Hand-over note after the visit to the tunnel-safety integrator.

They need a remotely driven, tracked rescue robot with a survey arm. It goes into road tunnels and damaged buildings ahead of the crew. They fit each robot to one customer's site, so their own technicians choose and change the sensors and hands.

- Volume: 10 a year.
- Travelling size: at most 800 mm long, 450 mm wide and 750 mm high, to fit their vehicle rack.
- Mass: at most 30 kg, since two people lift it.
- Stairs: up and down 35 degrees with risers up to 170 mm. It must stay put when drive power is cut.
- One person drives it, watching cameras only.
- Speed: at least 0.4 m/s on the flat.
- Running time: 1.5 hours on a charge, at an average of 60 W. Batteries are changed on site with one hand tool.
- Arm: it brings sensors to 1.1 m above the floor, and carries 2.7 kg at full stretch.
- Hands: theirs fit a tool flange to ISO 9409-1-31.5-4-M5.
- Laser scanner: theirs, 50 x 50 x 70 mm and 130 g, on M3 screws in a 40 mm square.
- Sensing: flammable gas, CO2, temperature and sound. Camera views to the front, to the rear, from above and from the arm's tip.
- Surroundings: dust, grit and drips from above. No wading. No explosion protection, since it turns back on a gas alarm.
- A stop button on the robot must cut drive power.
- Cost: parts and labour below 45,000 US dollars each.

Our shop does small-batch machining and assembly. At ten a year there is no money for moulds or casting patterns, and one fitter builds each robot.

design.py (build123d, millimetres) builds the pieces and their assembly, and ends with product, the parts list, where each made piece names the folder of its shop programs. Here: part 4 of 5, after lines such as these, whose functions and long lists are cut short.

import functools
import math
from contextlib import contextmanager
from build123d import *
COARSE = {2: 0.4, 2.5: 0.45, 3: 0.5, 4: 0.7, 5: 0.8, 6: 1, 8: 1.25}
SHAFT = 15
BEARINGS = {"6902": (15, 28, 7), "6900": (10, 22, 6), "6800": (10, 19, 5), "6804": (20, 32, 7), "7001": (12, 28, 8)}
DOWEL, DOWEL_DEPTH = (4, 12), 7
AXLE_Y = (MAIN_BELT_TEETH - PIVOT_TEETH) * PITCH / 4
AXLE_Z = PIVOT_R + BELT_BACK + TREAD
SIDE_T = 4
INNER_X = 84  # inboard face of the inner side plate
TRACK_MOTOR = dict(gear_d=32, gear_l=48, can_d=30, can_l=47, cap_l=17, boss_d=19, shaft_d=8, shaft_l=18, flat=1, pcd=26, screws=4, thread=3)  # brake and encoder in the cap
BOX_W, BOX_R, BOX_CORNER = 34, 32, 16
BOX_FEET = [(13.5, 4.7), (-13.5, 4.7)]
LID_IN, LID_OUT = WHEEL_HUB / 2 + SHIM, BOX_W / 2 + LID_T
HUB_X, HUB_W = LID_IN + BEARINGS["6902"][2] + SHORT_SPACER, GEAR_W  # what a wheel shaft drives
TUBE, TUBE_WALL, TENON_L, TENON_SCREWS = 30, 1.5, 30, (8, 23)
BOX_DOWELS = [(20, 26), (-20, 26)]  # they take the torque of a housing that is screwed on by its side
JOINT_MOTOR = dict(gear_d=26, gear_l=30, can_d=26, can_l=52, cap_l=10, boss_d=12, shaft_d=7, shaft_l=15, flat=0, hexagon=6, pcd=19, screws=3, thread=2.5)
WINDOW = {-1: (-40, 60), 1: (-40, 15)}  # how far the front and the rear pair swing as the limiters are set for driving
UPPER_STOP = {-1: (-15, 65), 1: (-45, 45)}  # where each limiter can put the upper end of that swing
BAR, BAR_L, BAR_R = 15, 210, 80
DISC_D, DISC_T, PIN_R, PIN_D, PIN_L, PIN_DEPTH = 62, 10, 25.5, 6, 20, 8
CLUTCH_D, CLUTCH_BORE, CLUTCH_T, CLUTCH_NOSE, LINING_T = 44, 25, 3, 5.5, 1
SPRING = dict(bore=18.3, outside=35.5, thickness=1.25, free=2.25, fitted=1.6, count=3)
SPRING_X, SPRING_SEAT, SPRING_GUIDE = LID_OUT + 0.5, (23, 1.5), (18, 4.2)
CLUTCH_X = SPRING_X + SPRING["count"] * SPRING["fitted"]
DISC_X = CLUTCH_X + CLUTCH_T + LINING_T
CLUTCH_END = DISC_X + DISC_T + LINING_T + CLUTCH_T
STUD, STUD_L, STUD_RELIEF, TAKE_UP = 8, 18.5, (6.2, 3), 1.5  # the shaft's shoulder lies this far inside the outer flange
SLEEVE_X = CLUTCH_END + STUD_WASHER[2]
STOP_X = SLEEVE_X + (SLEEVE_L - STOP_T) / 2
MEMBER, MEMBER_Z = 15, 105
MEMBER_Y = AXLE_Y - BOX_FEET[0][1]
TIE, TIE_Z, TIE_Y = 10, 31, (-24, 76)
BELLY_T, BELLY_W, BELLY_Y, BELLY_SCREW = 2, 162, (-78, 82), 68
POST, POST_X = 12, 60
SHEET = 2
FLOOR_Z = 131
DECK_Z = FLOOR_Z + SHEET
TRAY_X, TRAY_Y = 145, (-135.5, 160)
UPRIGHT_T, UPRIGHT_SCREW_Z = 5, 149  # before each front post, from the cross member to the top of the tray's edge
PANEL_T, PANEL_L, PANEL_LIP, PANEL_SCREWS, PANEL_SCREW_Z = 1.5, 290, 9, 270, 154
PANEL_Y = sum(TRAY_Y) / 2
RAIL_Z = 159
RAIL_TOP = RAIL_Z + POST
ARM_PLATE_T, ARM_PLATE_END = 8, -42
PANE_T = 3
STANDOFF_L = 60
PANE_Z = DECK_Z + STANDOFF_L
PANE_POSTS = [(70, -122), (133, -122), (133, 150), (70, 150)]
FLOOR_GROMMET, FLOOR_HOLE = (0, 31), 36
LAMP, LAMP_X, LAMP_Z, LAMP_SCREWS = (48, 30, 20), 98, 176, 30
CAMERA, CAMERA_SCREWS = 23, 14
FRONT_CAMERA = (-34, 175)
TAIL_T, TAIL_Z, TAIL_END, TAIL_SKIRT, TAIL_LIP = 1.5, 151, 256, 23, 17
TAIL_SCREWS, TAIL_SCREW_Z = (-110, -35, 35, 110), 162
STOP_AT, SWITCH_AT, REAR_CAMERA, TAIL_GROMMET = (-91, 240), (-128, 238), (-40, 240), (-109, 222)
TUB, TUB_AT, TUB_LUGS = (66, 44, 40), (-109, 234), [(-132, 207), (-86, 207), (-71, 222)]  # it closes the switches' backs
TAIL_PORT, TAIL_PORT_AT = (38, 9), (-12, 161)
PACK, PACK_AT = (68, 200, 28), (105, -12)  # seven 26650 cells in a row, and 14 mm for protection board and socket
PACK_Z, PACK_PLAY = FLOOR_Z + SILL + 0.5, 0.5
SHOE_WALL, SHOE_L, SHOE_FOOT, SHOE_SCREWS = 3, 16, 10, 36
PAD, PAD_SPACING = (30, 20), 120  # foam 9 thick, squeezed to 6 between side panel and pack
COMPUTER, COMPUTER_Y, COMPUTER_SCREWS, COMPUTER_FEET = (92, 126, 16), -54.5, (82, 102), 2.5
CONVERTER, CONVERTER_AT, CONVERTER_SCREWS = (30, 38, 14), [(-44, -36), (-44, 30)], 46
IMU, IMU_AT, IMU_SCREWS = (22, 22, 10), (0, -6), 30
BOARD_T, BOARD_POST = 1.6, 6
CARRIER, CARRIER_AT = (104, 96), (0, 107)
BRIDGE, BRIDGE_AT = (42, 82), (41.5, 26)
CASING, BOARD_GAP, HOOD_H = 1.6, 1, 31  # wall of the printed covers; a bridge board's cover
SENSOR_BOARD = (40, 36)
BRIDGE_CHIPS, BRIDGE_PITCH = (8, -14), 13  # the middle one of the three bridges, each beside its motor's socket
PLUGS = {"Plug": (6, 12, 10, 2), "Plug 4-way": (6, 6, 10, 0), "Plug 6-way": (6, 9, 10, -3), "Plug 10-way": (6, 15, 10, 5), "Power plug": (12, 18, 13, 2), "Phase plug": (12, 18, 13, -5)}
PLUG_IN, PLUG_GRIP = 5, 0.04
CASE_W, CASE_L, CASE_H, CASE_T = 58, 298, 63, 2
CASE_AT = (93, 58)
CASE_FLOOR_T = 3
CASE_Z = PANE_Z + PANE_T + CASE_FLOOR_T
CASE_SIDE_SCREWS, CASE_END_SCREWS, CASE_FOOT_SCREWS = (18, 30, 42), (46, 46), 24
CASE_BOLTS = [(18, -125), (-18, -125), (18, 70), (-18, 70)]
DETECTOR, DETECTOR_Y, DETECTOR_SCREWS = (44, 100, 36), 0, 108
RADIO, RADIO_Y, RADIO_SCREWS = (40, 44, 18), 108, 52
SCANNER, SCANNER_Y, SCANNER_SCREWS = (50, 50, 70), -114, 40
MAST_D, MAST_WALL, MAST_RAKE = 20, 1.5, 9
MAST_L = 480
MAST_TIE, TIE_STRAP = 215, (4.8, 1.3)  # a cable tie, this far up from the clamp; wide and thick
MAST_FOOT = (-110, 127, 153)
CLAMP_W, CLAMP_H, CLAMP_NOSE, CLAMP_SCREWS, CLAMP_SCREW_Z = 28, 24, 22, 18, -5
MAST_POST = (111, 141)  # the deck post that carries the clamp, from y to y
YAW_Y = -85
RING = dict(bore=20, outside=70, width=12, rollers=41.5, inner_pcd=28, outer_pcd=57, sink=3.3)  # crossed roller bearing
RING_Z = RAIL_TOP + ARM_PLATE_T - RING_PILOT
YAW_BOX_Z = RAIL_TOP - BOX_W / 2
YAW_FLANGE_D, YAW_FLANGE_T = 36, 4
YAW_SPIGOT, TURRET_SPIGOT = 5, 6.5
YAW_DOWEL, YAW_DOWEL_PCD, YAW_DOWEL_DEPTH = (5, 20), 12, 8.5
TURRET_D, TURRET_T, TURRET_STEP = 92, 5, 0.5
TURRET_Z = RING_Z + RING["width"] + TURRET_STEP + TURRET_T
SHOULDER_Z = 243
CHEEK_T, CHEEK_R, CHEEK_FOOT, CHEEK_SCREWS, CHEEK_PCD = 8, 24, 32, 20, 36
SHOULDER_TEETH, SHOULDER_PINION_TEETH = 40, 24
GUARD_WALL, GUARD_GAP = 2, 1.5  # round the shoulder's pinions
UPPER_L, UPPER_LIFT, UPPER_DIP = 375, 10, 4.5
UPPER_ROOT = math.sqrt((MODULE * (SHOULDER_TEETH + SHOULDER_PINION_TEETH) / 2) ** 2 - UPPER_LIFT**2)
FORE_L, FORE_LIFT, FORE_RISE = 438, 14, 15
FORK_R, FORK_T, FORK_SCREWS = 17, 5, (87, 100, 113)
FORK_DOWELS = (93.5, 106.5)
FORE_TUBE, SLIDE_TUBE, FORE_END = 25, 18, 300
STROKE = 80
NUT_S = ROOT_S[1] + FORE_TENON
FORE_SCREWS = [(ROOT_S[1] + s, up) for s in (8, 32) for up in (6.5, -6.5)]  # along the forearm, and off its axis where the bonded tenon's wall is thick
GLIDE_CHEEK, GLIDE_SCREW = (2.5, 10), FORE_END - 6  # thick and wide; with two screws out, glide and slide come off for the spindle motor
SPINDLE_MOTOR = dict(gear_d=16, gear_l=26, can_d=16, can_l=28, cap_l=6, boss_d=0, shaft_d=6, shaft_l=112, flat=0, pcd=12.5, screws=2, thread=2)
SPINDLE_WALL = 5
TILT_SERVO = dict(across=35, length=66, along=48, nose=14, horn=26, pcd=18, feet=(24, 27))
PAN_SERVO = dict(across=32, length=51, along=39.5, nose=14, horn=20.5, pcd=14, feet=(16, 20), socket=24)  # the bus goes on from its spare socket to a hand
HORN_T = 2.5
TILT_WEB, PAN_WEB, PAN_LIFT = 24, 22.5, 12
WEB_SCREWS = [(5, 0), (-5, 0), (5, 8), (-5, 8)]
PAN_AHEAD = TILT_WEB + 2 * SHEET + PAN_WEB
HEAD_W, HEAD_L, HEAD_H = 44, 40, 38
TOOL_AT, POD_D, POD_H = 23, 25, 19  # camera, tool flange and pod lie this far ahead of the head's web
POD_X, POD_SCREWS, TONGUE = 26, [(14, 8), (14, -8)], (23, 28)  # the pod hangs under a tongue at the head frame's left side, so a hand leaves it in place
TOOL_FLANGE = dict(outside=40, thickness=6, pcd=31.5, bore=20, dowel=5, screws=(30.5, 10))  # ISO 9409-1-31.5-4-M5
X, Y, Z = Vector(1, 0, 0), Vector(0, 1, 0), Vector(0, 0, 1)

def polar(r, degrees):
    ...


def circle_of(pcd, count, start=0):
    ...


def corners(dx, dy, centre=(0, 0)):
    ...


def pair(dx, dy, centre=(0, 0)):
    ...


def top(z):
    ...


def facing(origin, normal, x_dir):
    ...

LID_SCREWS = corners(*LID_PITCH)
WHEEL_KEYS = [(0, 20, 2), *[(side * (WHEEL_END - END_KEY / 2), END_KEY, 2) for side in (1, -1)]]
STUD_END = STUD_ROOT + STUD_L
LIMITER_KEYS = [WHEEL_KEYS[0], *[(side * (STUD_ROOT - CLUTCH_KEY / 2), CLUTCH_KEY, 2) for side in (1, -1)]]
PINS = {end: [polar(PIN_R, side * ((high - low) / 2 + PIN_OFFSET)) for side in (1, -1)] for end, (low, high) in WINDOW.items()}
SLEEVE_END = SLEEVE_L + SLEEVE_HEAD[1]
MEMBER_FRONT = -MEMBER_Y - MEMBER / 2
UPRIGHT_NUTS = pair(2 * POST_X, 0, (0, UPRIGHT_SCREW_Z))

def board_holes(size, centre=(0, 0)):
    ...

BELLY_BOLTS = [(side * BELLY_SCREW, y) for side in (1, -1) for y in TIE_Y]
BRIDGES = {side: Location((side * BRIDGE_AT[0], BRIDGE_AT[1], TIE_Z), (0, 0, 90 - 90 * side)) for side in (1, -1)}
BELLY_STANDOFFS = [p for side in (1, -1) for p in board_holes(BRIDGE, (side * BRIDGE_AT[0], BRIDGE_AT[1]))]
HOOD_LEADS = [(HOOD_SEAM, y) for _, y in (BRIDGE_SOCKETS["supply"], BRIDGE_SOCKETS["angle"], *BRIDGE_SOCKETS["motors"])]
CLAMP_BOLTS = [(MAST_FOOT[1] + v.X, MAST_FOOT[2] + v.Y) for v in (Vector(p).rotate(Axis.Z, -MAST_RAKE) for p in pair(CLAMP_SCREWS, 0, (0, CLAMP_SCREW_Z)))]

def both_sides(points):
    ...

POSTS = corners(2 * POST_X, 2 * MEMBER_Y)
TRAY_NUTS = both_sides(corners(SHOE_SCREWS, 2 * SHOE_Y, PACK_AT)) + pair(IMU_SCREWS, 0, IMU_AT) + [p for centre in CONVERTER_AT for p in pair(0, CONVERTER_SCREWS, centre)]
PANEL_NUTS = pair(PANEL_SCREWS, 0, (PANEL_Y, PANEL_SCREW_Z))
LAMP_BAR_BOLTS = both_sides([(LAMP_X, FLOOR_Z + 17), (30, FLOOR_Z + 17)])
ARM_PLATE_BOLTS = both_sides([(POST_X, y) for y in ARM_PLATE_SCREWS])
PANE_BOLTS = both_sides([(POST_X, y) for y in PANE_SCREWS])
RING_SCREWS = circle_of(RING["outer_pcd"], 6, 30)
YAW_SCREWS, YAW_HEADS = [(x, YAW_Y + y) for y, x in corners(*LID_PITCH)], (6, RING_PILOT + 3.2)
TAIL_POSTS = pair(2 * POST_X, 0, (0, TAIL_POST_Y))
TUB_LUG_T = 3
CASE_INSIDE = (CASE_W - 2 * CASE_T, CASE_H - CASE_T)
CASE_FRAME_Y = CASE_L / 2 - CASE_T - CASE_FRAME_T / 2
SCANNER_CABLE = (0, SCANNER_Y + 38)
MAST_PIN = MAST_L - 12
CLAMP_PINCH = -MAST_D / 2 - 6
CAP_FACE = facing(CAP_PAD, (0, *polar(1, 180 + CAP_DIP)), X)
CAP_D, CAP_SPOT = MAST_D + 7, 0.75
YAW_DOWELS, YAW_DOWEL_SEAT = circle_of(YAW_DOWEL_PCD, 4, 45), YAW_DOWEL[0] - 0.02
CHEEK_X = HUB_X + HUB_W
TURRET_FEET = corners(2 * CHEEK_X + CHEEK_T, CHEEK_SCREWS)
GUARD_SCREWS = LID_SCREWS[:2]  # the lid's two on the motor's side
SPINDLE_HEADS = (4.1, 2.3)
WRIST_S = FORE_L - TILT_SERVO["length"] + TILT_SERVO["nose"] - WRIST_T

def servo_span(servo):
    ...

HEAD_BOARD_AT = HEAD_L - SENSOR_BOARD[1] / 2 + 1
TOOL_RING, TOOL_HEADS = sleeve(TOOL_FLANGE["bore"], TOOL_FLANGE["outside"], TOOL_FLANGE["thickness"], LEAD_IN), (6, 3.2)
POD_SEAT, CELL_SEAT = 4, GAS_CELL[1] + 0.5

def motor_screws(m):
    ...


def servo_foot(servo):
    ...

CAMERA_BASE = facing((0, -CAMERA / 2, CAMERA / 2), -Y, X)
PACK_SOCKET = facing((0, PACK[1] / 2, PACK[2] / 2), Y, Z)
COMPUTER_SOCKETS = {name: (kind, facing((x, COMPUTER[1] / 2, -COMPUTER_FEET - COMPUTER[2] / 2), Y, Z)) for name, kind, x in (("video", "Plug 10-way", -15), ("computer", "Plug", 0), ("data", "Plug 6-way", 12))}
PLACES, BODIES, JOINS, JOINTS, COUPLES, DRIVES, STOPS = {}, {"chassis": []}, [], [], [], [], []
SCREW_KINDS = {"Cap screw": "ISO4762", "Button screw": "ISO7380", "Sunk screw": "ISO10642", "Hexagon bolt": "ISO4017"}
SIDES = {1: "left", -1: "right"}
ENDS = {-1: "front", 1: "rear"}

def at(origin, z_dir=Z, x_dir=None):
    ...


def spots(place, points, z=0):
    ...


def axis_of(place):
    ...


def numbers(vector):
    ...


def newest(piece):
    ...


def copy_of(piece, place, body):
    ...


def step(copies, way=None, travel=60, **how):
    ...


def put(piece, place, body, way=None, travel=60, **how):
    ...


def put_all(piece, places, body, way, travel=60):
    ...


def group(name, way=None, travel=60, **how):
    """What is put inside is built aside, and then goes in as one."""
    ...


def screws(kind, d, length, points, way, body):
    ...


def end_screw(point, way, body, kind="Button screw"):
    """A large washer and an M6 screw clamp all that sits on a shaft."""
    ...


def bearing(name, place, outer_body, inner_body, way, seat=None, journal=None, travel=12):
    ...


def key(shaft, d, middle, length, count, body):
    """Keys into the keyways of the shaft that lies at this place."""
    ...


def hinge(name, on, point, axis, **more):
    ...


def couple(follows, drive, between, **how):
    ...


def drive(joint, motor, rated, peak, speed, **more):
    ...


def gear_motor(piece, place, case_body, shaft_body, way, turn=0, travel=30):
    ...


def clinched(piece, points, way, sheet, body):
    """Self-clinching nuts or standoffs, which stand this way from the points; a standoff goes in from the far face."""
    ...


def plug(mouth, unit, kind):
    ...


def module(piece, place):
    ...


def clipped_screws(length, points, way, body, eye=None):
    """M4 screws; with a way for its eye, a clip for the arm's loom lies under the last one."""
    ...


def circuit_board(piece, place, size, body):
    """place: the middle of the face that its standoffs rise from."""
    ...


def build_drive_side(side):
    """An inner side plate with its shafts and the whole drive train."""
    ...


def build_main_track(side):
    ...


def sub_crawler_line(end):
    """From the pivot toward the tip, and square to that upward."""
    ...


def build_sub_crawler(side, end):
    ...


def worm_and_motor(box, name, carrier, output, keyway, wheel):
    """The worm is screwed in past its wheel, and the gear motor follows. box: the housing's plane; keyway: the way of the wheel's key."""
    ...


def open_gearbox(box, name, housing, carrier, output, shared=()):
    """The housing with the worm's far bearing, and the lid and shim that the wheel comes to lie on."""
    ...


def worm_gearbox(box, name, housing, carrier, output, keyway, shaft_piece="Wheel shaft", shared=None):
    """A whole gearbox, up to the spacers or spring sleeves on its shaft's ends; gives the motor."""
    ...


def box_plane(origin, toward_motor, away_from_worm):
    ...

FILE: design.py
def tenon_joint(box, housing, tube, body, eye=None):
    """A housing is bonded and pinned into its tube; the screws keep the side walls from peeling."""
    pins = put_all("Spring pin 4x30", [at(box.from_local_coords((0, BOX_R + s, 0)), box.z_dir, box.y_dir) for s in TENON_SCREWS], body, box.z_dir, 35)
    JOINS.extend([[tube, housing, "glue"], *[[pin, mate, "press"] for pin in pins for mate in (housing, tube)]])
    for side in (1, -1):
        way = box.x_dir * side
        clipped_screws(10, [box.from_local_coords((side * TUBE / 2, BOX_R + s, 0)) for s in TENON_SCREWS], way, body, eye if way.X < 0 else None)


# 3.24 N m from the gearhead at 2.7 A (4.4 at the bridge's limit of 3.6 A) x 25 x 0.42 in the worm, which locks itself; 128 rpm
# A joint moves for ten seconds at a time, and between moves the worm carries the load without current.
WORM_DRIVE = (34, 46, 31)
READ_SCREW = LID_SCREWS[1]


def read_head(box):
    """Its place on a limiter's lid."""
    screw = box.from_local_coords((-LID_OUT, *READ_SCREW))
    return at(screw, -box.x_dir, box.from_local_coords((-LID_OUT, 0, 0)) - screw)


def build_limiter(end, box):
    name, body, (along, up) = f"{ENDS[end]} limiter", f"{ENDS[end]} pair", sub_crawler_line(end)
    low, high = WINDOW[end]
    keyway = along.rotate(Axis((0, 0, 0), box.x_dir), (low + high) / 2)
    motor = worm_gearbox(box, name, "Worm housing", "chassis", name, keyway, "Limiter shaft", {-1: [READ_SCREW]})
    put("Read head", read_head(box), "chassis", -box.x_dir, 25)
    screws("Button screw", 3, 12, spots(read_head(box), [(0, 0)], 2), -box.x_dir, "chassis")
    pins, arms = {}, []
    for side in SIDES:
        out = X * side
        on_shaft = lambda x, way=1: at(box.origin + out * x, out * way, keyway)
        for k in range(SPRING["count"]):
            put("Disc spring", on_shaft(SPRING_X + (k + k % 2) * SPRING["fitted"], (-1) ** k), name, out, 45)
        key(on_shaft(0), SHAFT, *LIMITER_KEYS[1], name)
        put("Clutch flange", on_shaft(CLUTCH_X), name, out, 40)
        put("Clutch lining", on_shaft(DISC_X - LINING_T), name, out, 35)
        with group(f"{name} {SIDES[side]} disc", out, 35):
            disc = put("Pin disc", on_shaft(DISC_X), name)
            seats = [on_shaft(DISC_X + DISC_T - PIN_DEPTH) * Pos(*p) for p in PINS[end]]
            for seat, pin in zip(seats, put_all("Dowel 6x20", seats, name, out, 12)):
                JOINS.append([pin, disc, "press"])
                pins[side, seat.position.Z > AXLE_Z] = pin
            if side == -end:
                JOINS.append([put("Code ring", on_shaft(DISC_X, -1), name, -out, 6), disc, "glue"])
        put("Clutch lining", on_shaft(DISC_X + DISC_T), name, out, 25)
        put("Clutch flange", on_shaft(CLUTCH_END, -1), name, out, 30)
        put("Large washer M8", on_shaft(CLUTCH_END), name, out, 20)
        arms.append(put("Stop arm", at(box.origin + out * STOP_X, out, along), body, out, 20))
        put("Pivot sleeve", on_shaft(SLEEVE_X), name, out, 20)
        put("Thin nut M8", on_shaft(SLEEVE_X + SLEEVE_END), name, out, 8)
    put("Crossbar", at(box.origin + along * BAR_R, up, X), body, X, 160)
    # The pair swings freely between the pins, so its angle counts from the discs. Turned down, the upper pin presses the pair
    # onto the ground as a foot, and raises that end of the robot; the lower pin ends the droop. At the ends of the discs' range
    # the crossbar is still clear of deck and main tracks. The clutches' slip is no joint here
    hinge(name, "chassis", box.origin, box.x_dir, range=[angle - high for angle in UPPER_STOP[end]])
    hinge(body, name, box.origin, box.x_dir, range=[low, high])
    STOPS.extend({"joint": body, "at": angle, "between": [arms[0], pins[1, angle > 0]]} for angle in (high, low))
    drive(name, motor, *WORM_DRIVE)


def limiter_box(end):
    return box_plane(Vector(0, end * AXLE_Y, AXLE_Z), Y * -end, -Z)


def build_chassis():
    with group("left drive side"):
        build_drive_side(1)
    members = [Vector(0, y, MEMBER_Z) for y in (-MEMBER_Y, MEMBER_Y)]
    track_side = lambda side, points: [Vector(side * (INNER_X + SIDE_T), y, z) for y, z in points]
    put_all("Cross member", [at(p) for p in members], "chassis", Z)
    screws("Sunk screw", 5, 16, track_side(1, [(p.Y, MEMBER_Z + MEMBER / 2) for p in members]), X, "chassis")
    with group("right drive side", -X):
        build_drive_side(-1)
    screws("Sunk screw", 5, 16, track_side(-1, [(p.Y, MEMBER_Z + MEMBER / 2) for p in members]), -X, "chassis")
    with group("limiters", -Z, 110):
        spine = put("Spine tube", at((0, 0, AXLE_Z), X, Y), "chassis")
        for end in ENDS:
            with group(f"{ENDS[end]} limiter", Y * end, 120):
                build_limiter(end, limiter_box(end))
            tenon_joint(limiter_box(end), newest("Worm housing"), spine, "chassis")
    screws("Cap screw", 3, 12, [p + Vector(x, 0, MEMBER - 3.2) for p in members for x, _ in BOX_FEET], Z, "chassis")
    put_all("Tie bar", [at((0, y, TIE_Z)) for y in TIE_Y], "chassis", -Z, 40)
    for side in SIDES:
        screws("Sunk screw", 4, 12, track_side(side, [(y, TIE_Z + TIE / 2) for y in TIE_Y]), X * side, "chassis")
    for side in SIDES:
        build_main_track(side)
        for end in ENDS:
            build_sub_crawler(side, end)


def build_deck():
    deck = at((0, 0, DECK_Z))
    put_all("Lower post", [at((*p, MEMBER_Z + MEMBER)) for p in POSTS], "chassis", Z)
    with group("deck", Z, 80):
        floor = at((0, 0, FLOOR_Z))
        tray = put("Deck tray", floor, "chassis")
        clinched("Clinch nut", spots(floor, TRAY_NUTS), -Z, tray, "chassis")
        clinched("Clinch nut", [Vector(x, TRAY_Y[1] - SHEET, TAIL_SCREW_Z) for x in TAIL_SCREWS], -Y, tray, "chassis")
        clinched("Clinch nut", [Vector(x, TRAY_Y[0] + SHEET, z) for x, z in UPRIGHT_NUTS], Y, tray, "chassis")
        for side in SIDES:
            clinched("Clinch nut", [Vector(side * (TRAY_X - SHEET), y, z) for y, z in PANEL_NUTS], X * -side, tray, "chassis")
        clinched("Clinch standoff", spots(floor, board_holes(CARRIER, CARRIER_AT)), Z, tray, "chassis")
        computer = at((0, COMPUTER_Y, FLOOR_Z))
        case = put("Computer", computer, "chassis", -Z, 10)
        for kind, mouth in COMPUTER_SOCKETS.values():
            plug(computer * mouth.location, case, kind)
        screws("Button screw", 3, 6, spots(deck, corners(*COMPUTER_SCREWS, (0, COMPUTER_Y))), Z, "chassis")
        put("Deck grommet", deck * Pos(*FLOOR_GROMMET), "chassis", Z, 10)
        circuit_board("Carrier board", deck * Pos(*CARRIER_AT), CARRIER, "chassis")
        for piece, centre in zip(("Converter 12 V", "Converter 5 V"), CONVERTER_AT):
            module(piece, deck * Pos(*centre))
        module("Inertial unit", deck * Pos(*IMU_AT) * Rot(0, 0, 90))
        bar = at((0, TRAY_Y[0] + 2 * SHEET, 0), -Y, X)
        with group("lamp bar", Z, 50):
            clinched("Clinch nut", spots(bar, LAMP_BAR_BOLTS), Y, put("Lamp bar", bar, "chassis"), "chassis")
            for side in SIDES:
                lamp = bar * Pos(side * LAMP_X, LAMP_Z, SHEET)
                step([copy_of("Lamp body", lamp, "chassis"), copy_of("Lamp lens", lamp, "chassis")], -Y, 10)
            put("Camera", bar * Pos(*FRONT_CAMERA, SHEET), "chassis", -Y, 10)
            screws("Button screw", 3, 6, spots(bar, both_sides(pair(LAMP_SCREWS, 0, (LAMP_X, LAMP_Z))) + pair(CAMERA_SCREWS, 0, FRONT_CAMERA)), Y, "chassis")
        screws("Button screw", 3, 6, spots(bar, LAMP_BAR_BOLTS, 2 * SHEET), -Y, "chassis")
        tail = at((0, 0, TAIL_Z + TAIL_T))
        with group("tail", Y, 20):
            put("Tail plate", at((0, 0, TAIL_Z)), "chassis")
            put("Stop button", tail * Pos(*STOP_AT), "chassis", Z, 40)
            put("Stop button nut", tail * Pos(*STOP_AT, -TAIL_T - 4), "chassis", -Z, 30)
            put("Main switch", tail * Pos(*SWITCH_AT, -TAIL_T) * Rot(0, 0, 90), "chassis", -Z, 35)
            put("Main switch nut", tail * Pos(*SWITCH_AT), "chassis", Z, 35)
            put("Tail grommet", tail * Pos(*TAIL_GROMMET), "chassis", Z, 10)
            put("Switch tub", tail * Pos(0, 0, -TAIL_T), "chassis", -Z, 45)
            screws("Button screw", 3, 8, spots(tail, TUB_LUGS), Z, "chassis")
            put_all("Nut M3", [at(p, -Z) for p in spots(tail, TUB_LUGS, -TAIL_T - TUB_LUG_T)], "chassis", -Z, 8)
            put("Camera", at((REAR_CAMERA[0], REAR_CAMERA[1] - CAMERA / 2, TAIL_Z + TAIL_T + CAMERA / 2), Y, -X), "chassis", Z, 10)
            screws("Button screw", 3, 6, spots(tail, pair(CAMERA_SCREWS, 0, REAR_CAMERA), -TAIL_T), -Z, "chassis")
        screws("Button screw", 3, 6, [Vector(x, TRAY_Y[1] + TAIL_T, TAIL_SCREW_Z) for x in TAIL_SCREWS], Y, "chassis")
        put("Port grommet", at((TAIL_PORT_AT[0], TRAY_Y[1] + TAIL_T, TAIL_PORT_AT[1]), Y, X), "chassis", Y, 10)
        for side in SIDES:
            for end in ENDS:
                shoe = at((side * PACK_AT[0], PACK_AT[1] + end * (PACK[1] / 2 + PACK_PLAY), DECK_Z), Z, X * end)
                put("Battery shoe" if side == end else "Mirrored battery shoe", shoe, "chassis", Z)
                screws("Button screw", 3, 8, spots(shoe, pair(SHOE_SCREWS, 0, (0, SHOE_WALL + SHOE_FOOT / 2)), 4), Z, "chassis")
        put_all("Pane post", [deck * Pos(*p) for p in both_sides(PANE_POSTS)], "chassis", Z)
        screws("Button screw", 3, 8, spots(floor, both_sides(PANE_POSTS)), -Z, "chassis")
    with group("mast", Z, 60):
        clamp = at(MAST_FOOT, MAST_UP, X)
        put("Mast post", at((-POST_X, 0, DECK_Z)), "chassis")
        foot = put("Mast clamp", clamp, "chassis", -X, 10)
        screws("Button screw", 5, 20, [Vector(POST / 2 - POST_X, y, z) for y, z in CLAMP_BOLTS], X, "chassis")
        mast = put("Mast", clamp * Pos(0, 0, -CLAMP_H / 2), "chassis", MAST_UP, 40)
        JOINS.append([foot, mast, "clamp"])
        screws("Cap screw", 4, 25, spots(clamp, [(CLAMP_PINCH, -CLAMP_W / 2)]), -Plane(clamp).y_dir, "chassis")
    put_all("Upper post", [deck * Pos(*p) for p in POSTS if p != (-POST_X, MEMBER_Y)], "chassis", Z)
    put_all("Tail post", [tail * Pos(*p) for p in TAIL_POSTS], "chassis", Z)
    put_all("Deck rail", [at((side * POST_X, 0, RAIL_Z)) for side in SIDES], "chassis", Z)
    screws("Button screw", 5, 20, spots(tail, TAIL_POSTS, -TAIL_T), -Z, "chassis")
    with group("yaw drive", Z, 60):
        build_yaw_drive()
    screws("Cap screw", 5, 70, [Vector(side * POST_X, -MEMBER_Y, RAIL_TOP + ARM_PLATE_T) for side in SIDES], Z, "chassis")
    screws("Cap screw", 5, 65, [Vector(side * POST_X, MEMBER_Y, RAIL_TOP) for side in SIDES], Z, "chassis")
    screws("Button screw", 4, 16, spots(at((0, 0, RAIL_TOP + ARM_PLATE_T)), ARM_PLATE_BOLTS), Z, "chassis")
    for side in SIDES:
        upright = at((side * POST_X, MEMBER_FRONT, 0), -Y, X)
        put("Front upright", upright, "chassis", -Y, 10)
        seat = upright * Pos(0, MEMBER_Z + MEMBER / 2, UPRIGHT_T)
        put("Large washer M4", seat, "chassis", -Y, 8)
        screws("Button screw", 4, 10, [seat.position - Y], -Y, "chassis")
        screws("Button screw", 3, 6, spots(upright, [(0, UPRIGHT_SCREW_Z)], UPRIGHT_T), -Y, "chassis")
    put("Centre pane", at((0, 0, RAIL_TOP)), "chassis", path=[[0, 0, 10], [0, 5, 0], [0, 0, 20]])  # its front edge slips under the turret disc
    screws("Button screw", 4, 10, spots(at((0, 0, RAIL_TOP + PANE_T)), PANE_BOLTS), Z, "chassis")
    put("Right pane", at((0, 0, PANE_Z)), "chassis", MAST_UP, MAST_L)
    JOINS.append([put("Cable tie", clamp * Pos(0, 0, MAST_TIE), "chassis", in_place="tied"), mast, "clamp"])
    with group("overhead camera", MAST_UP, 30):
        put("Mast cap", MAST_CAP, "chassis")
        eye = MAST_CAP * CAP_FACE.location
        put("Camera", eye, "chassis", axis_of(eye), 10)
        screws("Button screw", 3, 8, spots(eye, pair(CAMERA_SCREWS, 0), -4), -axis_of(eye), "chassis")
    head, nut = spots(MAST_CAP, pair(CAP_D - 2 * CAP_SPOT, 0), MAST_PIN - MAST_L)
    screws("Button screw", 3, 30, [head], X, "chassis")
    put("Lock nut M3", at(nut, -X), "chassis", -X, 8)


def fit_belly():
    """It goes on when all motors are in. It hangs 100 mm below its place on the leads' loops while these are plugged in and the covers closed."""
    belly = at((0, 0, TIE_Z - BELLY_T))
    with group("belly", -Z, 60):
        plate = put("Belly plate", belly, "chassis")
        clinched("Clinch standoff", spots(belly, BELLY_STANDOFFS), Z, plate, "chassis")
        for side, place in BRIDGES.items():
            for piece, point in (("Cover gasket", (0, 0)), ("Gap pad", BRIDGE_CHIPS)):
                JOINS.append([put(piece, place * Pos(*point), "chassis", Z, 12), plate, "glue"])
            put("Bridge board", place * Pos(0, 0, BOARD_POST), "chassis", Z, 20)
            put("Bridge cover", place, "chassis", Z, 40)
            put_all("Lead grommet", [place * Pos(*p, HOOD_H) for p in HOOD_LEADS], "chassis", X * -side, 10)
            put("Socket cover", place, "chassis", X * -side, 16)
            screws("Button screw", 3, 30, spots(place, board_holes(BRIDGE), HOOD_H), Z, "chassis")
    screws("Button screw", 4, 10, spots(belly, BELLY_BOLTS), -Z, "chassis")


def fit_battery(side):
    """Its side panel is off with two screws; the pack then slides out on its slack lead, and is unplugged outside."""
    out, place = X * side, at((side * PACK_AT[0], PACK_AT[1], PACK_Z))
    with group(f"{SIDES[side]} pack", out, 130):
        plug(place * PACK_SOCKET.location, put("Battery pack", place, "chassis"), "Power plug")
    panel = at((side * (TRAY_X + PANEL_T), PANEL_Y, 0), -out, Y * -side)
    with group(f"{SIDES[side]} side panel", out, 20):
        plate = put("Side panel", panel, "chassis")
        pads = put_all("Foam pad", [at((side * TRAY_X, y, z), -out, Y) for y, z in pair(PAD_SPACING, 0, (PACK_AT[1], PACK_Z + PACK[2] / 2))], "chassis", -out, 10)
        JOINS.extend([pad, plate, "glue"] for pad in pads)
    screws("Button screw", 3, 6, spots(panel, pair(PANEL_SCREWS, 0, (0, PANEL_SCREW_Z))), out, "chassis")


MAST_UP = Vector(0, *polar(1, 90 - MAST_RAKE))
MAST_CAP = at(MAST_FOOT, MAST_UP, X) * Pos(0, 0, MAST_L - CLAMP_H / 2)
CASE = at((*CASE_AT, CASE_Z))


def build_case_base():
    with group("case floor", Z, 10):
        put("Case floor", CASE * Pos(0, 0, -CASE_FLOOR_T), "chassis")
        put_all("Case frame", [at(spots(CASE, [(0, end * CASE_FRAME_Y)])[0], -Y, X) for end in ENDS], "chassis", Z, 10)
        screws("Sunk screw", 3, 8, spots(CASE, corners(CASE_FOOT_SCREWS, 2 * CASE_FRAME_Y), -CASE_FLOOR_T), -Z, "chassis")
        module("Gas detector", CASE * Pos(0, DETECTOR_Y))
        module("Wireless adapter", CASE * Pos(0, RADIO_Y))
    screws("Button screw", 3, 10, spots(CASE, CASE_BOLTS), Z, "chassis")
    put_all("Nut M3", [at(p, -Z) for p in spots(CASE, CASE_BOLTS, -CASE_FLOOR_T - PANE_T)], "chassis", -Z, 8)


def build_case_top():
    with group("hood", Z, 70):
        put("Case hood", CASE * Location((0, 0, CASE_H), (0, 180, 0)), "chassis")
        put("Case grommet", CASE * Pos(*SCANNER_CABLE, CASE_H), "chassis", Z, 10)
        put("Laser scanner", CASE * Pos(0, SCANNER_Y, CASE_H), "chassis", Z, 10)
        screws("Button screw", 3, 6, spots(CASE, corners(SCANNER_SCREWS, SCANNER_SCREWS, (0, SCANNER_Y)), CASE_H - CASE_T), -Z, "chassis")
    for side in SIDES:
        screws("Button screw", 3, 8, [p for z in CASE_SIDE_SCREWS for p in spots(CASE, pair(0, 2 * CASE_FRAME_Y, (side * CASE_W / 2, 0)), z)], X * side, "chassis")
    for end in ENDS:
        place = at(spots(CASE, [(0, end * (CASE_L / 2 - CASE_T))])[0], Y * end, X * -end)
        put("Case end", place, "chassis", Y * end, 10)
        screws("Button screw", 3, 8, spots(place, corners(*CASE_END_SCREWS, (0, CASE_INSIDE[1] / 2)), CASE_T), Y * end, "chassis")


def fit_case():
    """It goes on after the arm, since it stands before the shoulder's left end screw."""
    panes = at((0, 0, PANE_Z))
    with group("case", Z, 20):
        put("Left pane", panes, "chassis")
        build_case_base()
    screws("Button screw", 3, 8, spots(panes, both_sides(PANE_POSTS), PANE_T), Z, "chassis")
    build_case_top()

def build_yaw_drive():
    box = box_plane(Vector(0, YAW_Y, YAW_BOX_Z), Y, -X)
    ring, shaft, under = at((0, YAW_Y, RING_Z)), at(box.origin, Z, X), at((0, 0, RAIL_TOP))
    plate = put("Arm plate", under, "chassis")
    JOINS.append([put("Pilot ring", under * Pos(0, YAW_Y), "chassis", -Z, 10), plate, "press"])
    with group("yaw housing", -Z, 20):
        open_gearbox(box, "yaw", "Worm housing", "chassis", "yaw")
        seats = [at(box.from_local_coords((BOX_W / 2 - DOWEL_DEPTH, *p))) for p in BOX_DOWELS]
        JOINS.extend([dowel, newest("Worm housing"), "press"] for dowel in put_all("Dowel 4x12", seats, "chassis", Z, 12))
        wheel = put("Worm wheel", shaft, "yaw", Z, 30)
    screws("Cap screw", 3, 10, spots(under, YAW_SCREWS, ARM_PLATE_T - YAW_HEADS[1]), Z, "chassis")
    with group("turntable", Z, 50):
        step([copy_of("Turntable outer ring", ring, "chassis"), copy_of("Turntable inner ring", ring, "yaw")])
        hub = put("Yaw shaft", shaft, "yaw", -Z, 25)
        screws("Sunk screw", 3, 8, spots(ring, circle_of(RING["inner_pcd"], 6), -YAW_FLANGE_T), -Z, "yaw")
        key(shaft, SHAFT, *WHEEL_KEYS[0], "yaw")
    screws("Cap screw", 3, 14, spots(ring, RING_SCREWS, RING["width"] - RING["sink"]), Z, "chassis")
    motor = worm_and_motor(box, "yaw", "chassis", "yaw", X, wheel)
    turret = at((0, YAW_Y, TURRET_Z))
    with group("turret", Z, 15):
        disc = put("Turret disc", turret, "yaw")
        put_all("Turret cheek", [at(SHOULDER + X * side * CHEEK_X, X * side, Y * side) for side in SIDES], "yaw", Z, 10)
        screws("Sunk screw", 4, 16, spots(turret, TURRET_FEET, -TURRET_T), -Z, "yaw")
    screws("Sunk screw", 3, 12, spots(turret, circle_of(RING["inner_pcd"], 6)), Z, "yaw")
    # With these screws tight, the dowel holes are drilled and reamed through the disc into the shaft; the two stay a pair.
    # While the dowels are pressed in, the shaft's end stands on an anvil in the lid's bore, so the turntable's rollers take none of the force.
    dowels = put_all("Dowel 5x20", [ring * Pos(*p, YAW_SPIGOT - YAW_DOWEL_DEPTH) for p in YAW_DOWELS], "yaw", Z, 25)
    JOINS.extend([dowel, mate, "press"] for dowel in dowels for mate in (hub, disc))
    # The arm's ranges are those of each axis alone; from the absolute encoders the controller keeps the links clear of case, mast and crossbar
    hinge("yaw", "chassis", ring.position, Z, range=[-150, 150])
    drive("yaw", motor, *WORM_DRIVE)


SHOULDER = Vector(0, YAW_Y, SHOULDER_Z)
UPPER_ALONG, UPPER_UP = Vector(0, *polar(1, -UPPER_DIP)), Vector(0, *polar(1, 90 - UPPER_DIP))
ELBOW = SHOULDER + UPPER_ALONG * UPPER_L + UPPER_UP * UPPER_LIFT
FORE_ALONG, FORE_UP = Vector(0, *polar(1, 180 - FORE_RISE)), Vector(0, *polar(1, 90 - FORE_RISE))
FOREARM = at(ELBOW + FORE_UP * FORE_LIFT, FORE_ALONG, X)
WRIST = ELBOW + FORE_UP * FORE_LIFT + FORE_ALONG * FORE_L
PAN = WRIST - Y * PAN_AHEAD + Z * PAN_LIFT
HEAD = at(PAN - Y * (PAN_SERVO["length"] - PAN_SERVO["nose"]), -Y, Z)
TOOL = HEAD.position - Y * TOOL_AT - Z * (HEAD_H / 2 + TOOL_FLANGE["thickness"])


def upper(x, up, along):
    return SHOULDER + X * x + UPPER_UP * up + UPPER_ALONG * along


def fore(x, up, along):
    return (FOREARM * Pos(x, up, along)).position


def build_arm():
    gears = []
    for side in SIDES:
        place = at(SHOULDER + X * side * CHEEK_X, X * -side, Y)
        gears.append(put("Shoulder gear", place, "yaw", Z))
        clipped_screws(16, spots(place, circle_of(CHEEK_PCD, 4, 225), -CHEEK_T), X * side, "yaw", Z if side < 0 else None)

    centres = UPPER_ALONG * UPPER_ROOT + UPPER_UP * UPPER_LIFT
    line = math.degrees(math.atan2(centres.Z, centres.Y))
    tooth = (180 / SHOULDER_TEETH - line) % (360 / SHOULDER_TEETH) - 180 / SHOULDER_TEETH
    keyway = Vector(0, *polar(1, line + 180 / SHOULDER_PINION_TEETH - tooth * SHOULDER_TEETH / SHOULDER_PINION_TEETH))
    root, elbow = box_plane(SHOULDER + centres, UPPER_ALONG, UPPER_UP), box_plane(ELBOW, -UPPER_ALONG, UPPER_UP)
    with group("upper arm", centres.normalized(), 80):
        with group("shoulder gearbox"):
            motor = worm_gearbox(root, "shoulder", "Shoulder housing", "shoulder", "shoulder pinion", keyway, shared=dict.fromkeys(SIDES, GUARD_SCREWS))
            housing = "Shoulder housing-1"
            width = BEARINGS["6902"][2]
            bearing("6902", at(SHOULDER + X * (BOX_W / 2 - width), X), "shoulder", "yaw", X, housing)
            put("Eye spacer", at(SHOULDER - X * (BOX_W / 2 - width), X), "yaw", -X, 30)
            bearing("6902", at(SHOULDER - X * (BOX_W / 2 - width), -X), "shoulder", "yaw", -X, housing)
            pinions = []
            for side in SIDES:
                key(at(root.origin, X * side, keyway), SHAFT, *WHEEL_KEYS[1], "shoulder pinion")
                pinions.append(put("Shoulder pinion", at(root.origin + X * side * HUB_X, X * side, keyway), "shoulder pinion", X * side, 20))
                end_screw(root.origin + X * side * (HUB_X + HUB_W), X * side, "shoulder pinion")
                put(f"{SIDES[side].title()} pinion guard", at(root.origin, X * side, UPPER_ALONG * side), "shoulder", X * side, 25)
                screws("Button screw", 3, 12, [root.from_local_coords((side * (LID_OUT + GUARD_WALL), *p)) for p in GUARD_SCREWS], X * side, "shoulder")
        tube = put("Upper arm tube", at((root.origin + ELBOW) / 2, X, UPPER_ALONG), "shoulder", UPPER_ALONG, 40)
        tenon_joint(root, housing, tube, "shoulder", -UPPER_UP)
        with group("elbow gearbox", UPPER_ALONG, 40):
            elbow_motor = worm_gearbox(elbow, "elbow", "Worm housing", "shoulder", "elbow", -FORE_ALONG)
        tenon_joint(elbow, newest("Worm housing"), tube, "shoulder", -UPPER_UP)
    put("Shoulder axle", at(SHOULDER, X), "yaw", -X, 80)
    for side in SIDES:
        end_screw(SHOULDER + X * side * (CHEEK_X + CHEEK_T), X * side, "yaw")
    hinge("shoulder", "yaw", SHOULDER, X, range=[0, 180])
    hinge("shoulder pinion", "shoulder", root.origin, X)
    hinge("elbow", "shoulder", ELBOW, elbow.x_dir, range=[0, 170])
    stage = SHOULDER_TEETH / SHOULDER_PINION_TEETH
    couple("shoulder pinion", "shoulder", [pinions[0], gears[0]], ratio=stage)
    drive("shoulder", motor, round(WORM_DRIVE[0] * stage * 0.95), round(WORM_DRIVE[1] * stage * 0.95), round(WORM_DRIVE[2] / stage))
    drive("elbow", elbow_motor, *WORM_DRIVE)

    # The forearm goes onto the left fork from the side, by its dowels, and the right fork follows over shaft and dowels.
    for side in SIDES:
        key(at(ELBOW, X * side, -FORE_ALONG), SHAFT, *WHEEL_KEYS[1], "elbow")
        put(f"{SIDES[side].title()} fork", at(ELBOW + X * side * HUB_X, X * side, -FORE_ALONG), "elbow", X * side, 20)
        end_screw(ELBOW + X * side * (HUB_X + HUB_W), X * side, "elbow")
        if side > 0:
            with group("forearm", -X, 50):
                build_forearm()
        clipped_screws(14, [fore(side * (HUB_X + FORK_T), 0, s) for s in FORK_SCREWS], X * side, "elbow", FORE_UP if side < 0 else None)


def servo(piece, place, case_body, output_body, turn, way):
    parts = [copy_of(piece + " case", place, case_body), copy_of(piece + " output", place * Rot(0, 0, turn), output_body)]
    step(parts, way, 40)
    return parts


def build_forearm():
    root = put("Forearm root", FOREARM, "elbow")
    for side in SIDES:
        seats = [at(fore(side * (HUB_X - DOWEL_DEPTH), 0, s), X * side) for s in FORK_DOWELS]
        JOINS.extend([dowel, root, "press"] for dowel in put_all("Dowel 4x12", seats, "elbow", X * side, 12))
    face = FOREARM * Pos(0, 0, NUT_S - SPINDLE_WALL)
    motor = gear_motor("Spindle motor", face, "elbow", "spindle", -FORE_ALONG, travel=200)
    screws("Cap screw", 2, 6, spots(FOREARM, motor_screws(SPINDLE_MOTOR), NUT_S - SPINDLE_HEADS[1]), FORE_ALONG, "elbow")
    outer = put("Forearm tube", FOREARM, "elbow", FORE_ALONG, 160)
    for side in SIDES:
        screws("Button screw", 3, 6, [fore(side * FORE_TUBE / 2, up, s) for s, up in FORE_SCREWS], X * side, "elbow")
    with group("slide", FORE_ALONG, 150):  # the motor runs to draw the nut on
        nut = put("Spindle nut", FOREARM, "extension")
        tube = put("Slide tube", FOREARM, "extension", FORE_ALONG, 30)
    glide = put("Slide glide", FOREARM, "elbow", FORE_ALONG, 150)
    for side in SIDES:
        screws("Button screw", 2.5, 4, [fore(side * (FORE_TUBE / 2 + GLIDE_CHEEK[0]), 0, GLIDE_SCREW)], X * side, "elbow")
    case = at(WRIST, X, -FORE_ALONG)
    with group("wrist", FORE_ALONG, 40):
        block = put("Wrist block", FOREARM, "extension")
        tilt = servo("Tilt servo", case, "extension", "tilt", FORE_RISE, FORE_ALONG)
        screws("Cap screw", 2.5, 10, spots(FOREARM, corners(*TILT_SERVO["feet"][::-1]), WRIST_S), -FORE_ALONG, "extension")
    JOINS.extend([[tube, nut, "glue"], [block, tube, "glue"], [outer, root, "glue"]])
    web = WRIST - Y * (TILT_WEB + SHEET)
    with group("head brackets", -Y, 45):
        bracket = at(web, Y, -X)
        put("Tilt bracket", bracket, "tilt")
        clinched("Clinch nut", spots(bracket, WEB_SCREWS, -SHEET), -Y, put("Pan bracket", at(web + Z * PAN_LIFT, -Y, Z), "tilt", -Y, 10), "tilt")
        screws("Button screw", 3, 6, spots(bracket, WEB_SCREWS, SHEET), Y, "tilt")
    for side in SIDES:
        screws("Button screw", 2.5, 4, spots(at(WRIST, X * side, Y), circle_of(TILT_SERVO["pcd"], 4, 45), servo_span(TILT_SERVO) / 2 + SHEET), X * side, "tilt")
    pan = servo("Pan servo", at(PAN, Z, -Y), "pan", "tilt", 0, -Y)
    for way in (Z, -Z):
        screws("Button screw", 2.5, 4, spots(at(PAN, way), circle_of(PAN_SERVO["pcd"], 4, 45), servo_span(PAN_SERVO) / 2 + SHEET), way, "tilt")
    shelf = lambda ahead, z: HEAD.position - Y * ahead + Z * z
    under, flange, sensors = at(shelf(TOOL_AT, -HEAD_H / 2)), at(TOOL), at(shelf(HEAD_BOARD_AT, HEAD_H / 2))
    pod = at(shelf(TOOL_AT, HEAD_H / 2 - SHEET) + X * POD_X)
    with group("head frame", -Y, 10):
        frame = put("Head frame", HEAD, "pan")
        clinched("Clinch standoff", spots(sensors, board_holes(SENSOR_BOARD), -SHEET), Z, frame, "pan")
        clinched("Clinch nut", spots(under, corners(*TOOL_FLANGE["screws"]), SHEET) + spots(pod, POD_SCREWS, SHEET), Z, frame, "pan")
    screws("Button screw", 2.5, 6, spots(HEAD, corners(*PAN_SERVO["feet"][::-1]), SHEET), -Y, "pan")
    put("Camera", at(shelf(TOOL_AT - CAMERA / 2, SHEET + (CAMERA - HEAD_H) / 2), -Y, X), "pan", -Y, 40)
    screws("Button screw", 3, 6, spots(under, pair(CAMERA_SCREWS, 0)), -Z, "pan")
    put("Tool flange", flange, "pan", -Z, 10)
    screws("Cap screw", 3, 8, spots(flange, corners(*TOOL_FLANGE["screws"]), TOOL_HEADS[1]), -Z, "pan")
    with group("sensor pod", -Z, 10):
        holder = put("Sensor pod", pod, "pan")
        JOINS.append([put("CO2 cell", pod * Pos(0, 0, -CELL_SEAT), "pan", Z, 25), holder, "glue"])
    screws("Button screw", 3, 8, spots(pod, POD_SCREWS, -POD_SEAT), -Z, "pan")
    circuit_board("Sensor board", sensors, SENSOR_BOARD, "pan")

    JOINTS.append({"name": "extension", "type": "slide", "on": "elbow", "moves": "extension", "at": numbers(spots(FOREARM, [(0, 0)], FORE_END)[0]), "axis": numbers(FORE_ALONG), "range": [0, STROKE]})
    STOPS.extend([{"joint": "extension", "at": 0, "between": [nut, root]}, {"joint": "extension", "at": STROKE, "between": [nut, glide]}])
    hinge("spindle", "elbow", face.position, FORE_ALONG)
    couple("spindle", "extension", [motor[1], nut], ratio=-360 / COARSE[6])
    drive("extension", motor, 130, 200, 10)  # its bridge limits it to 0.4 A, and it finds its zero by the current at the inner stop
    hinge("tilt", "extension", WRIST, -X, range=[-90 + FORE_RISE, 90 + FORE_RISE])
    hinge("pan", "tilt", PAN, Z, range=[-90, 90])
    # The tilt servo holds the load all the time, and is rated at a fifth of stall; the pan servo bears it only while the head
    # is tipped, and is rated at a third. The peaks are those at 2.4 A, to which both are limited.
    drive("tilt", tilt, 3.5, 5.8, 60, brake=True)
    drive("pan", pan, 2.5, 3.4, 60)


def build_robot():
    build_chassis()
    build_deck()
    build_arm()
    fit_case()
    fit_belly()
    for side in SIDES:
        fit_battery(side)


# ======== What the pieces are

ALLOY, BENDING, HARD_ALLOY = "aluminium 6061-T6", "aluminium 5052-H32", "aluminium 7075-T6"
STEEL, CASE_STEEL, ACETAL = "steel C45", "case-hardening steel 16MnCr5", "acetal (POM)"
BARE, BLUE, BLACK, OCHRE = "aluminium", "#1f3f9e paint", "black paint", "#d08a2a plastic"
MADE = {
    (ALLOY, BLUE): ["Left inner plate", "Right inner plate", "Outer side plate", "Inner teardrop plate", "Outer teardrop plate", "Bar bracket", "Tension lever"],
    (ALLOY, BARE): ["Bearing boss", "Cross shaft boss", "Tip boss", "Plate stay", "Roller axle", "Motor mount", "Motor cradle", "Worm housing", "Shoulder housing", "Gearbox lid", "Motor adapter",
                    "Spine tube", "Upper arm tube", "Crossbar", "Cross member", "Tie bar", "Lower post", "Upper post", "Mast post", "Deck rail", "Arm plate", "Case frame", "Mast clamp", "Turret cheek",
                    "Forearm root", "Forearm tube", "Slide tube", "Wrist block", "Sliding boss", "Tension cam", "Pulley hub", "Pilot ring", "Tool flange", "Gear cover", "Tail post",
                    "Front upright"],
    (ALLOY, "#d08a2a aluminium"): ["Pivot pulley"],
    (ALLOY, BLACK): ["Mast", "Turret disc"],
    (HARD_ALLOY, BARE): ["Left fork", "Right fork", "Clutch flange"],
    (HARD_ALLOY, "#c0281e paint"): ["Pin disc"],
    (BENDING, BARE): ["Belly plate", "Deck tray", "Side panel", "Lamp bar", "Case floor", "Tilt bracket", "Pan bracket", "Head frame"],
    (BENDING, BLUE): ["Tail plate"],
    ("ABS", "white plastic"): ["Case hood", "Case end"],
    (STEEL, "blackened steel"): ["Drive shaft", "Idler shaft", "Cross shaft", "Wheel shaft", "Yaw shaft", "Shoulder axle", "Tip axle", "Short spacer", "Gear spacer", "Pivot spacer", "Pinion spacer",
                                 "Pivot sleeve", "Spring sleeve", "Drive gear", "Drive pinion", "Shoulder gear", "Shoulder pinion", "Limiter shaft", "Eye spacer"],
    ("stainless steel 304", "steel"): ["Mitre cover"],
    ("wear steel 450 HB", "blackened steel"): ["Stop arm"],
    ("alloy steel 42CrMo4", "blackened steel"): ["Worm"],
    ("brass C360", "brass"): ["Spindle nut"],
    (ACETAL, OCHRE): ["Main pulley", "Tip pulley"],
    (ACETAL, "blue plastic"): ["Track roller"],
    ("PC", "clear"): ["Left pane", "Right pane", "Centre pane"],
    ("PA12", "black plastic"): ["Battery shoe", "Mirrored battery shoe", "Mast cap", "Slide glide", "Sensor pod", "Left pinion guard", "Right pinion guard", "Bridge cover", "Socket cover", "Switch tub"],
    ("FR4", "green"): ["Carrier board", "Bridge board", "Sensor board"],
}


def threads(face, points, d, depth, male=False, pitch=None):
    ends = lambda p, z: numbers(face.from_local_coords((*p, z)))
    return [{"male": male, "d": d, "pitch": pitch or COARSE[d], "from": ends(p, 0), "to": ends(p, -depth)} for p in points]


def unit(name, material, finish, grams, tapped=(), **more):
    return {"bought": name, "material": material, "finish": finish, "grams": grams, **({"threads": list(tapped)} if tapped else {}), **more}


def motor_parts(piece, name, m, grams, shaft_threads=()):
    return {piece: unit(name, "steel", "black paint", grams[0], threads(top(0), motor_screws(m), m["thread"], 6)), piece + " shaft": unit(name, "steel", "steel", grams[1], shaft_threads)}


def servo_parts(piece, name, s, grams):
    return {piece + " case": unit(name, "PA6", "black plastic", grams - 10, threads(servo_foot(s), corners(*s["feet"]), 2.5, 5)),
            piece + " output": unit(name, "aluminium", "aluminium", 10, [t for way in (Z, -Z) for t in threads(facing(way * servo_span(s) / 2, way, X), circle_of(s["pcd"], 4, 45), 2.5, HORN_T - 0.1)])}


BACK = facing((0, 0, 0), -Z, X)
LAMP_NAME, RING_NAME = "LED work lamp 24 V 6 W", "bolted crossed roller bearing 20 x 70 x 12, static 8.35 kN"
THRUST_NAME = "angular contact ball bearing 7001 B, 12 x 28 x 8, sealed, static 2.7 kN"  # a pair takes the worm's thrust of 1.8 kN
MAIN_BELT_NAME = "timing belt 330H200, pitch 12.7, 50.8 wide, 66 teeth, with an endless rubber backing 6 x 50 vulcanised on"
SUB_BELT_NAME = "timing belt 270H100, pitch 12.7, 25.4 wide, 54 teeth, with an endless rubber backing 6 x 30 vulcanised on"
STOP_NAME, SWITCH_NAME = "one-piece latching mushroom stop switch, M16 bush, red head 30 mm, 1 NC, 30 V DC 3 A", "toggle switch M12, on-off, SPST, 20 A 30 V DC"
BOUGHT = {
    **motor_parts("Track motor", "brushless motor 30 mm, 4 poles, 24 V 100 W, with 32 mm planetary gearhead 132:1, 500-count encoder and spring-applied brake 0.1 N m", TRACK_MOTOR, (470, 12)),
    **motor_parts("Joint motor", "DC motor 26 mm, 24 V 60 W, with planetary gearhead 75:1, 3.3 N m, hexagon shaft, and batteryless multi-turn absolute encoder", JOINT_MOTOR, (255, 7)),
    **motor_parts("Spindle motor", "DC motor 16 mm, 24 V 6 W, with encoder, gearhead and M6 lead screw on its own thrust bearing, 200 N", SPINDLE_MOTOR, (62, 22),
                  threads(top(SPINDLE_MOTOR["shaft_l"]), [(0, 0)], 6, SPINDLE_MOTOR["shaft_l"] - 3, male=True)),
    **servo_parts("Tilt servo", "bus servo 12 V, 17.6 N m at stall, with absolute encoder and spring-applied brake", TILT_SERVO, 230),
    **servo_parts("Pan servo", "bus servo 12 V, 7.6 N m at stall, with absolute encoder", PAN_SERVO, 105),
    **{f"Bearing {name} {ring} ring": {"bought": f"BEARING {name}"} for name in ("6902", "6900", "6800", "6804") for ring in ("outer", "inner")},
    "Bearing 7001 outer ring": unit(THRUST_NAME, "bearing steel", "ground steel", 14),
    "Bearing 7001 inner ring": unit(THRUST_NAME, "bearing steel", "ground steel", 8),
    "Worm wheel": unit("throated worm wheel, module 2, 25 teeth, right hand, for a one-start worm of 23 pitch diameter, bore 15 with two keyways", "aluminium bronze", "bronze", 200),
    "Shaft mitre gear": unit("mitre gear module 1.5, 20 teeth, case-hardened to 60 HRC, topped to 31, bore 10 with two keyways", CASE_STEEL, "steel", 37),
    "Motor mitre gear": unit("mitre gear module 1.5, 20 teeth, case-hardened to 60 HRC, topped to 31, D bore 8, hub ground to 20 m5", CASE_STEEL, "steel", 37),
    "Main belt": unit(MAIN_BELT_NAME, "rubber", "black rubber", 165),
    "Main tread": unit(MAIN_BELT_NAME, "rubber", "#38342f rubber", 300),
    "Sub belt": unit(SUB_BELT_NAME, "rubber", "black rubber", 68),
    "Sub tread": unit(SUB_BELT_NAME, "rubber", "#38342f rubber", 147),
    "Disc spring": unit("disc spring DIN 2093 B, 35.5 x 18.3 x 1.25, 2.25 high when free, 1700 N at 1.5", "spring steel 51CrV4", "blackened steel", 7.1),
    "Clutch lining": unit("friction disc for torque limiters, 44 x 25 x 1, organic, friction 0.4", "phenolic laminate", "brown plastic", 1.9),
    "Code ring": unit("self-adhesive magnetic code ring 48 x 60 x 1.5, absolute", "stainless steel", "black plastic", 7),
    "Read head": unit("potted read head for a magnetic code ring, 5 V, 12 bits, pulse-width output", "PA6", "black plastic", 2),
    "Turntable outer ring": unit(RING_NAME, "bearing steel", "ground steel", 205),
    "Turntable inner ring": unit(RING_NAME, "bearing steel", "ground steel", 85, threads(top(RING["width"]), circle_of(RING["inner_pcd"], 6), 3, RING["width"])),
    "Camera": unit("waterproof camera 628 x 586, 12 V 1 W", "aluminium", "black paint", 30, threads(BACK, pair(CAMERA_SCREWS, 0), 3, 5) + threads(CAMERA_BASE, pair(CAMERA_SCREWS, 0), 3, 5)),
    "Lamp body": unit(LAMP_NAME, "aluminium", "aluminium", 45, threads(BACK, pair(LAMP_SCREWS, 0), 3, 6)),
    "Lamp lens": unit(LAMP_NAME, "PC", "white plastic", 3),
    "Laser scanner": unit("laser scanner 270 deg, 20 m, Ethernet 100BASE-TX, 24 V 3.6 W", "PC", "black plastic", 130, threads(BACK, corners(SCANNER_SCREWS, SCANNER_SCREWS), 3, 6)),
    "Battery pack": unit("battery pack of 7 LiFePO4 26650 cells in series, 23 V 2.5 Ah, with protection board, thermistor and a keyed 23 A socket", "PVC", "black plastic", 600),
    "Computer": unit("remote-control computer with four video inputs, audio, USB, Ethernet, RS-485, a watchdog contact and a logic output, 12 V 8 W", "aluminium", "#16245a paint", 240, threads(top(0), corners(*COMPUTER_SCREWS), 3, 7)),
    "Servo driver": unit("servo driver module for brushless motors, 50 V 5 A, 15 A peak, with enable input and brake output", "aluminium", "black paint", 45),
    "Converter 12 V": unit("DC/DC converter 24 to 12 V, 100 W", "aluminium", "aluminium", 40),
    "Converter 5 V": unit("DC/DC converter 24 to 5 V, 25 W", "aluminium", "aluminium", 40),
    "Inertial unit": unit("inertial unit, 9 axes, 5 V", "ABS", "orange plastic", 10),
    "Gas detector": unit("flammable-gas detector, 12 V 1.5 W", "ABS", "grey plastic", 150),
    "Wireless adapter": unit("wireless adapter 802.11a, 5 V 3 W", "ABS", "black plastic", 35),
    "CO2 cell": unit("infrared CO2 sensor, 0 to 5000 ppm, 5 V, 20 mm can", "stainless steel", "steel", 8),
    "Stop button": unit(STOP_NAME, "PA6", "red plastic", 16, threads(top(-0.5), [(0, 0)], 16, 9, male=True, pitch=1)),
    "Stop button nut": unit("panel nut M16 x 1", "PA6", "grey plastic", 1.5, threads(top(4), [(0, 0)], 16, 4, pitch=1)),
    "Main switch": unit(SWITCH_NAME, "brass", "nickel plated", 24, threads(top(12), [(0, 0)], 12, 11.5, male=True, pitch=1)),
    "Main switch nut": unit("panel nut M12 x 1", "brass", "nickel plated", 1.5, threads(top(2.5), [(0, 0)], 12, 2.5, pitch=1)),
    "Deck grommet": unit("slit rubber grommet, hole 36, bore 30, sheet 2", "rubber", "black rubber", 3.6),
    "Motor grommet": unit("slit rubber grommet, hole 26, bore 22, sheet 4", "rubber", "black rubber", 2),
    "Lead grommet": unit("slit membrane grommet, hole 8, sheet 1.6, sealing on leads of 2 to 5 mm", "rubber", "black rubber", 0.4),
    "Cover gasket": unit("self-adhesive strip of EPDM foam, 3 x 1.5", "foam", "black rubber", 0.3),
    "Gap pad": unit("self-adhesive thermal gap pad, 12 x 36, 3 W/m K", "silicone", "grey rubber", 7),
    "Cable tie": unit("nylon cable tie 4.8 x 120", "PA6", "white plastic", 0.6),
    "Case grommet": unit("slit rubber grommet, hole 12, bore 8, sheet 2", "rubber", "black rubber", 0.7),
    "Tail grommet": unit("slit rubber grommet, hole 14, bore 10, sheet 1.5", "rubber", "black rubber", 1),
    "Port grommet": unit("oval rubber grommet, hole 38 x 9, sheet 3.5", "rubber", "black rubber", 0.8),
    "Foam pad": unit("self-adhesive pad of EPDM foam, 30 x 20, 9 thick when free", "foam", "black rubber", 0.5),
    "Pane post": unit("hexagon standoff M3 x 60, female-female, 5.5 across flats, aluminium", "aluminium", "aluminium", 4, threads(top(STANDOFF_L), [(0, 0)], 3, 10) + threads(BACK, [(0, 0)], 3, 10)),
    "Clinch nut": {"bought": "CLINCH M3"},
    "Clinch standoff": {"bought": f"STANDOFF M3x{SHEET + BOARD_POST}"},
    "Plug": unit("keyed crimp housing, 3 mm pitch, 2 x 4 ways, 8.5 A a contact", "PA6", "white plastic", 1),
    **{f"Plug {ways}-way": unit(f"keyed crimp housing, 3 mm pitch, 2 x {ways // 2} ways, 8.5 A a contact", "PA6", "white plastic", ways / 8) for ways in (4, 6, 10)},
    "Phase plug": unit("keyed crimp housing, 5.7 mm pitch, 2 x 3 ways, 23 A a contact, second coding", "PA6", "grey plastic", 3),
    "Power plug": unit("keyed crimp housing, 5.7 mm pitch, 2 x 3 ways, 23 A a contact", "PA6", "black plastic", 3),
    "Loom clip": unit("nylon P-clip for a 12 mm loom, M4 hole", "PA6", "black plastic", 0.6),
    "Shim 15x21": unit("shim ring 15 x 21 x 1, steel, DIN 988", "steel", "steel", 1.3),
    "Shim 12x18": unit("shim ring 12 x 18 x 0.5, steel, DIN 988", "steel", "steel", 0.6),
    "Shim 10x16": unit("shim ring 10 x 16 x 0.5, steel, DIN 988", "steel", "steel", 0.5),
    "Large washer M8": unit("large washer ISO 7093 M8, 8.4 x 24 x 2, 300 HV", "steel", "blackened steel", 6.2),
    "Large washer M6": unit("thick plain washer 6.4 x 18 x 2.5, hardened to 45 HRC", "steel", "blackened steel", 4.4),
    "Thick washer M4": unit("thick plain washer DIN 7349 M4, 4.3 x 12 x 1.6, hardened to 45 HRC", "steel", "blackened steel", 1.2),
    "Large washer M4": unit("large washer ISO 7093 M4, 4.3 x 12 x 1", "steel", "blackened steel", 0.8),
    "Nut M3": {"bought": "ISO4032 M3"},
    "Lock nut M3": {"bought": "ISO10511 M3"},
    "Nut M4": {"bought": "ISO4032 M4"},
    "Thin nut M8": {"bought": "ISO4035 M8"},
    "Dowel 6x20": unit("hardened dowel pin 6 m6 x 20, steel, ISO 8734", "hardened steel, 60 HRC", "ground steel", 4.4),
    "Dowel 5x20": unit("hardened dowel pin 5 m6 x 20, steel, ISO 8734", "hardened steel, 60 HRC", "ground steel", 3.1),
    "Dowel 4x8": unit("hardened dowel pin 4 m6 x 8, steel, ISO 8734", "hardened steel, 60 HRC", "ground steel", 0.8),
    "Spring pin 4x30": unit("slotted spring pin 4 x 30, heavy duty, ISO 8752", "spring steel", "blackened steel", 1.8),
    "Dowel 4x12": unit("hardened dowel pin 4 m6 x 12, steel, ISO 8734", "hardened steel, 60 HRC", "ground steel", 1.2),
}


def pieces():
    listed = {name: {"folder": name.lower().replace(" ", "_"), "material": material, "finish": finish} for (material, finish), names in MADE.items() for name in names} | BOUGHT
    listed["Limiter shaft"]["threads"] = [t for way in (Z, -Z) for t in threads(facing(way * STUD_END, way, X), [(0, 0)], STUD, STUD_L - STUD_RELIEF[1], male=True)]
    listed["Pivot sleeve"]["threads"] = threads(top(SLEEVE_END), [(0, 0)], STUD, SLEEVE_END)
    for name in PLACES:
        kind, _, size = name.rpartition(" ")
        if kind in SCREW_KINDS:
            listed[name] = {"bought": f"{SCREW_KINDS[kind]} {size} with locking patch"}
        elif kind == "Key":
            width, length = map(int, size.split("x"))
            listed[name] = unit(f"square-ended parallel key DIN6885 B {width} x {width} x {length}, steel C45", STEEL, "bright steel", round(width**2 * length * 0.00785, 1))
    return listed


def copies(name, piece):
    return [place * piece for place in PLACES[name]]


# ======== Harness

RED, BLACK_LEAD, GREY = "red rubber", "black rubber", "grey rubber"
BEND = 3.1  # least bend radius, in cable diameters
CARRIER_Z, BRIDGE_Z = DECK_Z + BOARD_POST + BOARD_T, TIE_Z + BOARD_POST + BOARD_T
FLAT_SOCKET, LOW_SOCKET, HIGH_SOCKET = 4.2, 6, 10
LOW_LANE, HIGH_LANE, PACK_LANE, SLACK_LANE, UNDER_DECK = 159, 166.5, 176, 184, 113
UNDER_RAIL, PAST_CLAMP = RAIL_Z - 3.5, MAST_POST[1] + 3
LOOP_X, LOOP_Y, LOOP_Z, LOOP_PITCH = (20, 52), (-25, -42, -72), 80, 5
PLUG_OUT = {kind: size[2] - PLUG_IN for kind, size in PLUGS.items()}
DECK_WAYS = {  # where each lead lies in the deck's grommet
    "video": (-10, -5), "computer": (0, -5), "data": (10, -5), "left driver": (10, 3), "right driver": (-10, 3), "left bridge": (6, 9.5), "right bridge": (-6, 9.5),
    "yaw": (4, 2), "shoulder": (-4, 2), "elbow": (0, -1), "spindle": (0, 6),
}


def on(body, *points):
    return [(body, Vector(p)) for p in points]


def cable(d, finish, corners):
    """A cable along straight runs between these corners, each of them rounded."""
    ways = [(b[1] - a[1]).normalized() for a, b in zip(corners, corners[1:])]
    through = [(*corners[0], ways[0])]
    for (body, point), before, after in zip(corners[1:-1], ways, ways[1:]):
        cut = BEND * d * math.tan(math.radians(before.get_angle(after)) / 2)
        through += [(body, point - before * cut, before), (body, point + after * cut, after)] if cut > 0.05 else [(body, point, after)]
    through.append((*corners[-1], ways[-1]))
    return {"d": d, "finish": finish, "through": [[body, [round(v, 2) for v in point], [round(v, 3) for v in way]] for body, point, way in through]}


def strand(corners, offset):
    """The corners of one cable that keeps its place in a loom; offset: from the loom's middle, at its start."""
    moved, ways = [], [(b[1] - a[1]).normalized() for a, b in zip(corners, corners[1:])]
    for (body, point), before, after in zip(corners, ways[:1] + ways, ways + ways[-1:]):
        mitre = (before + after).normalized()
        moved.append((body, point + offset - before * (offset.dot(mitre) / before.dot(mitre))))
        offset -= mitre * 2 * offset.dot(mitre)
    return moved
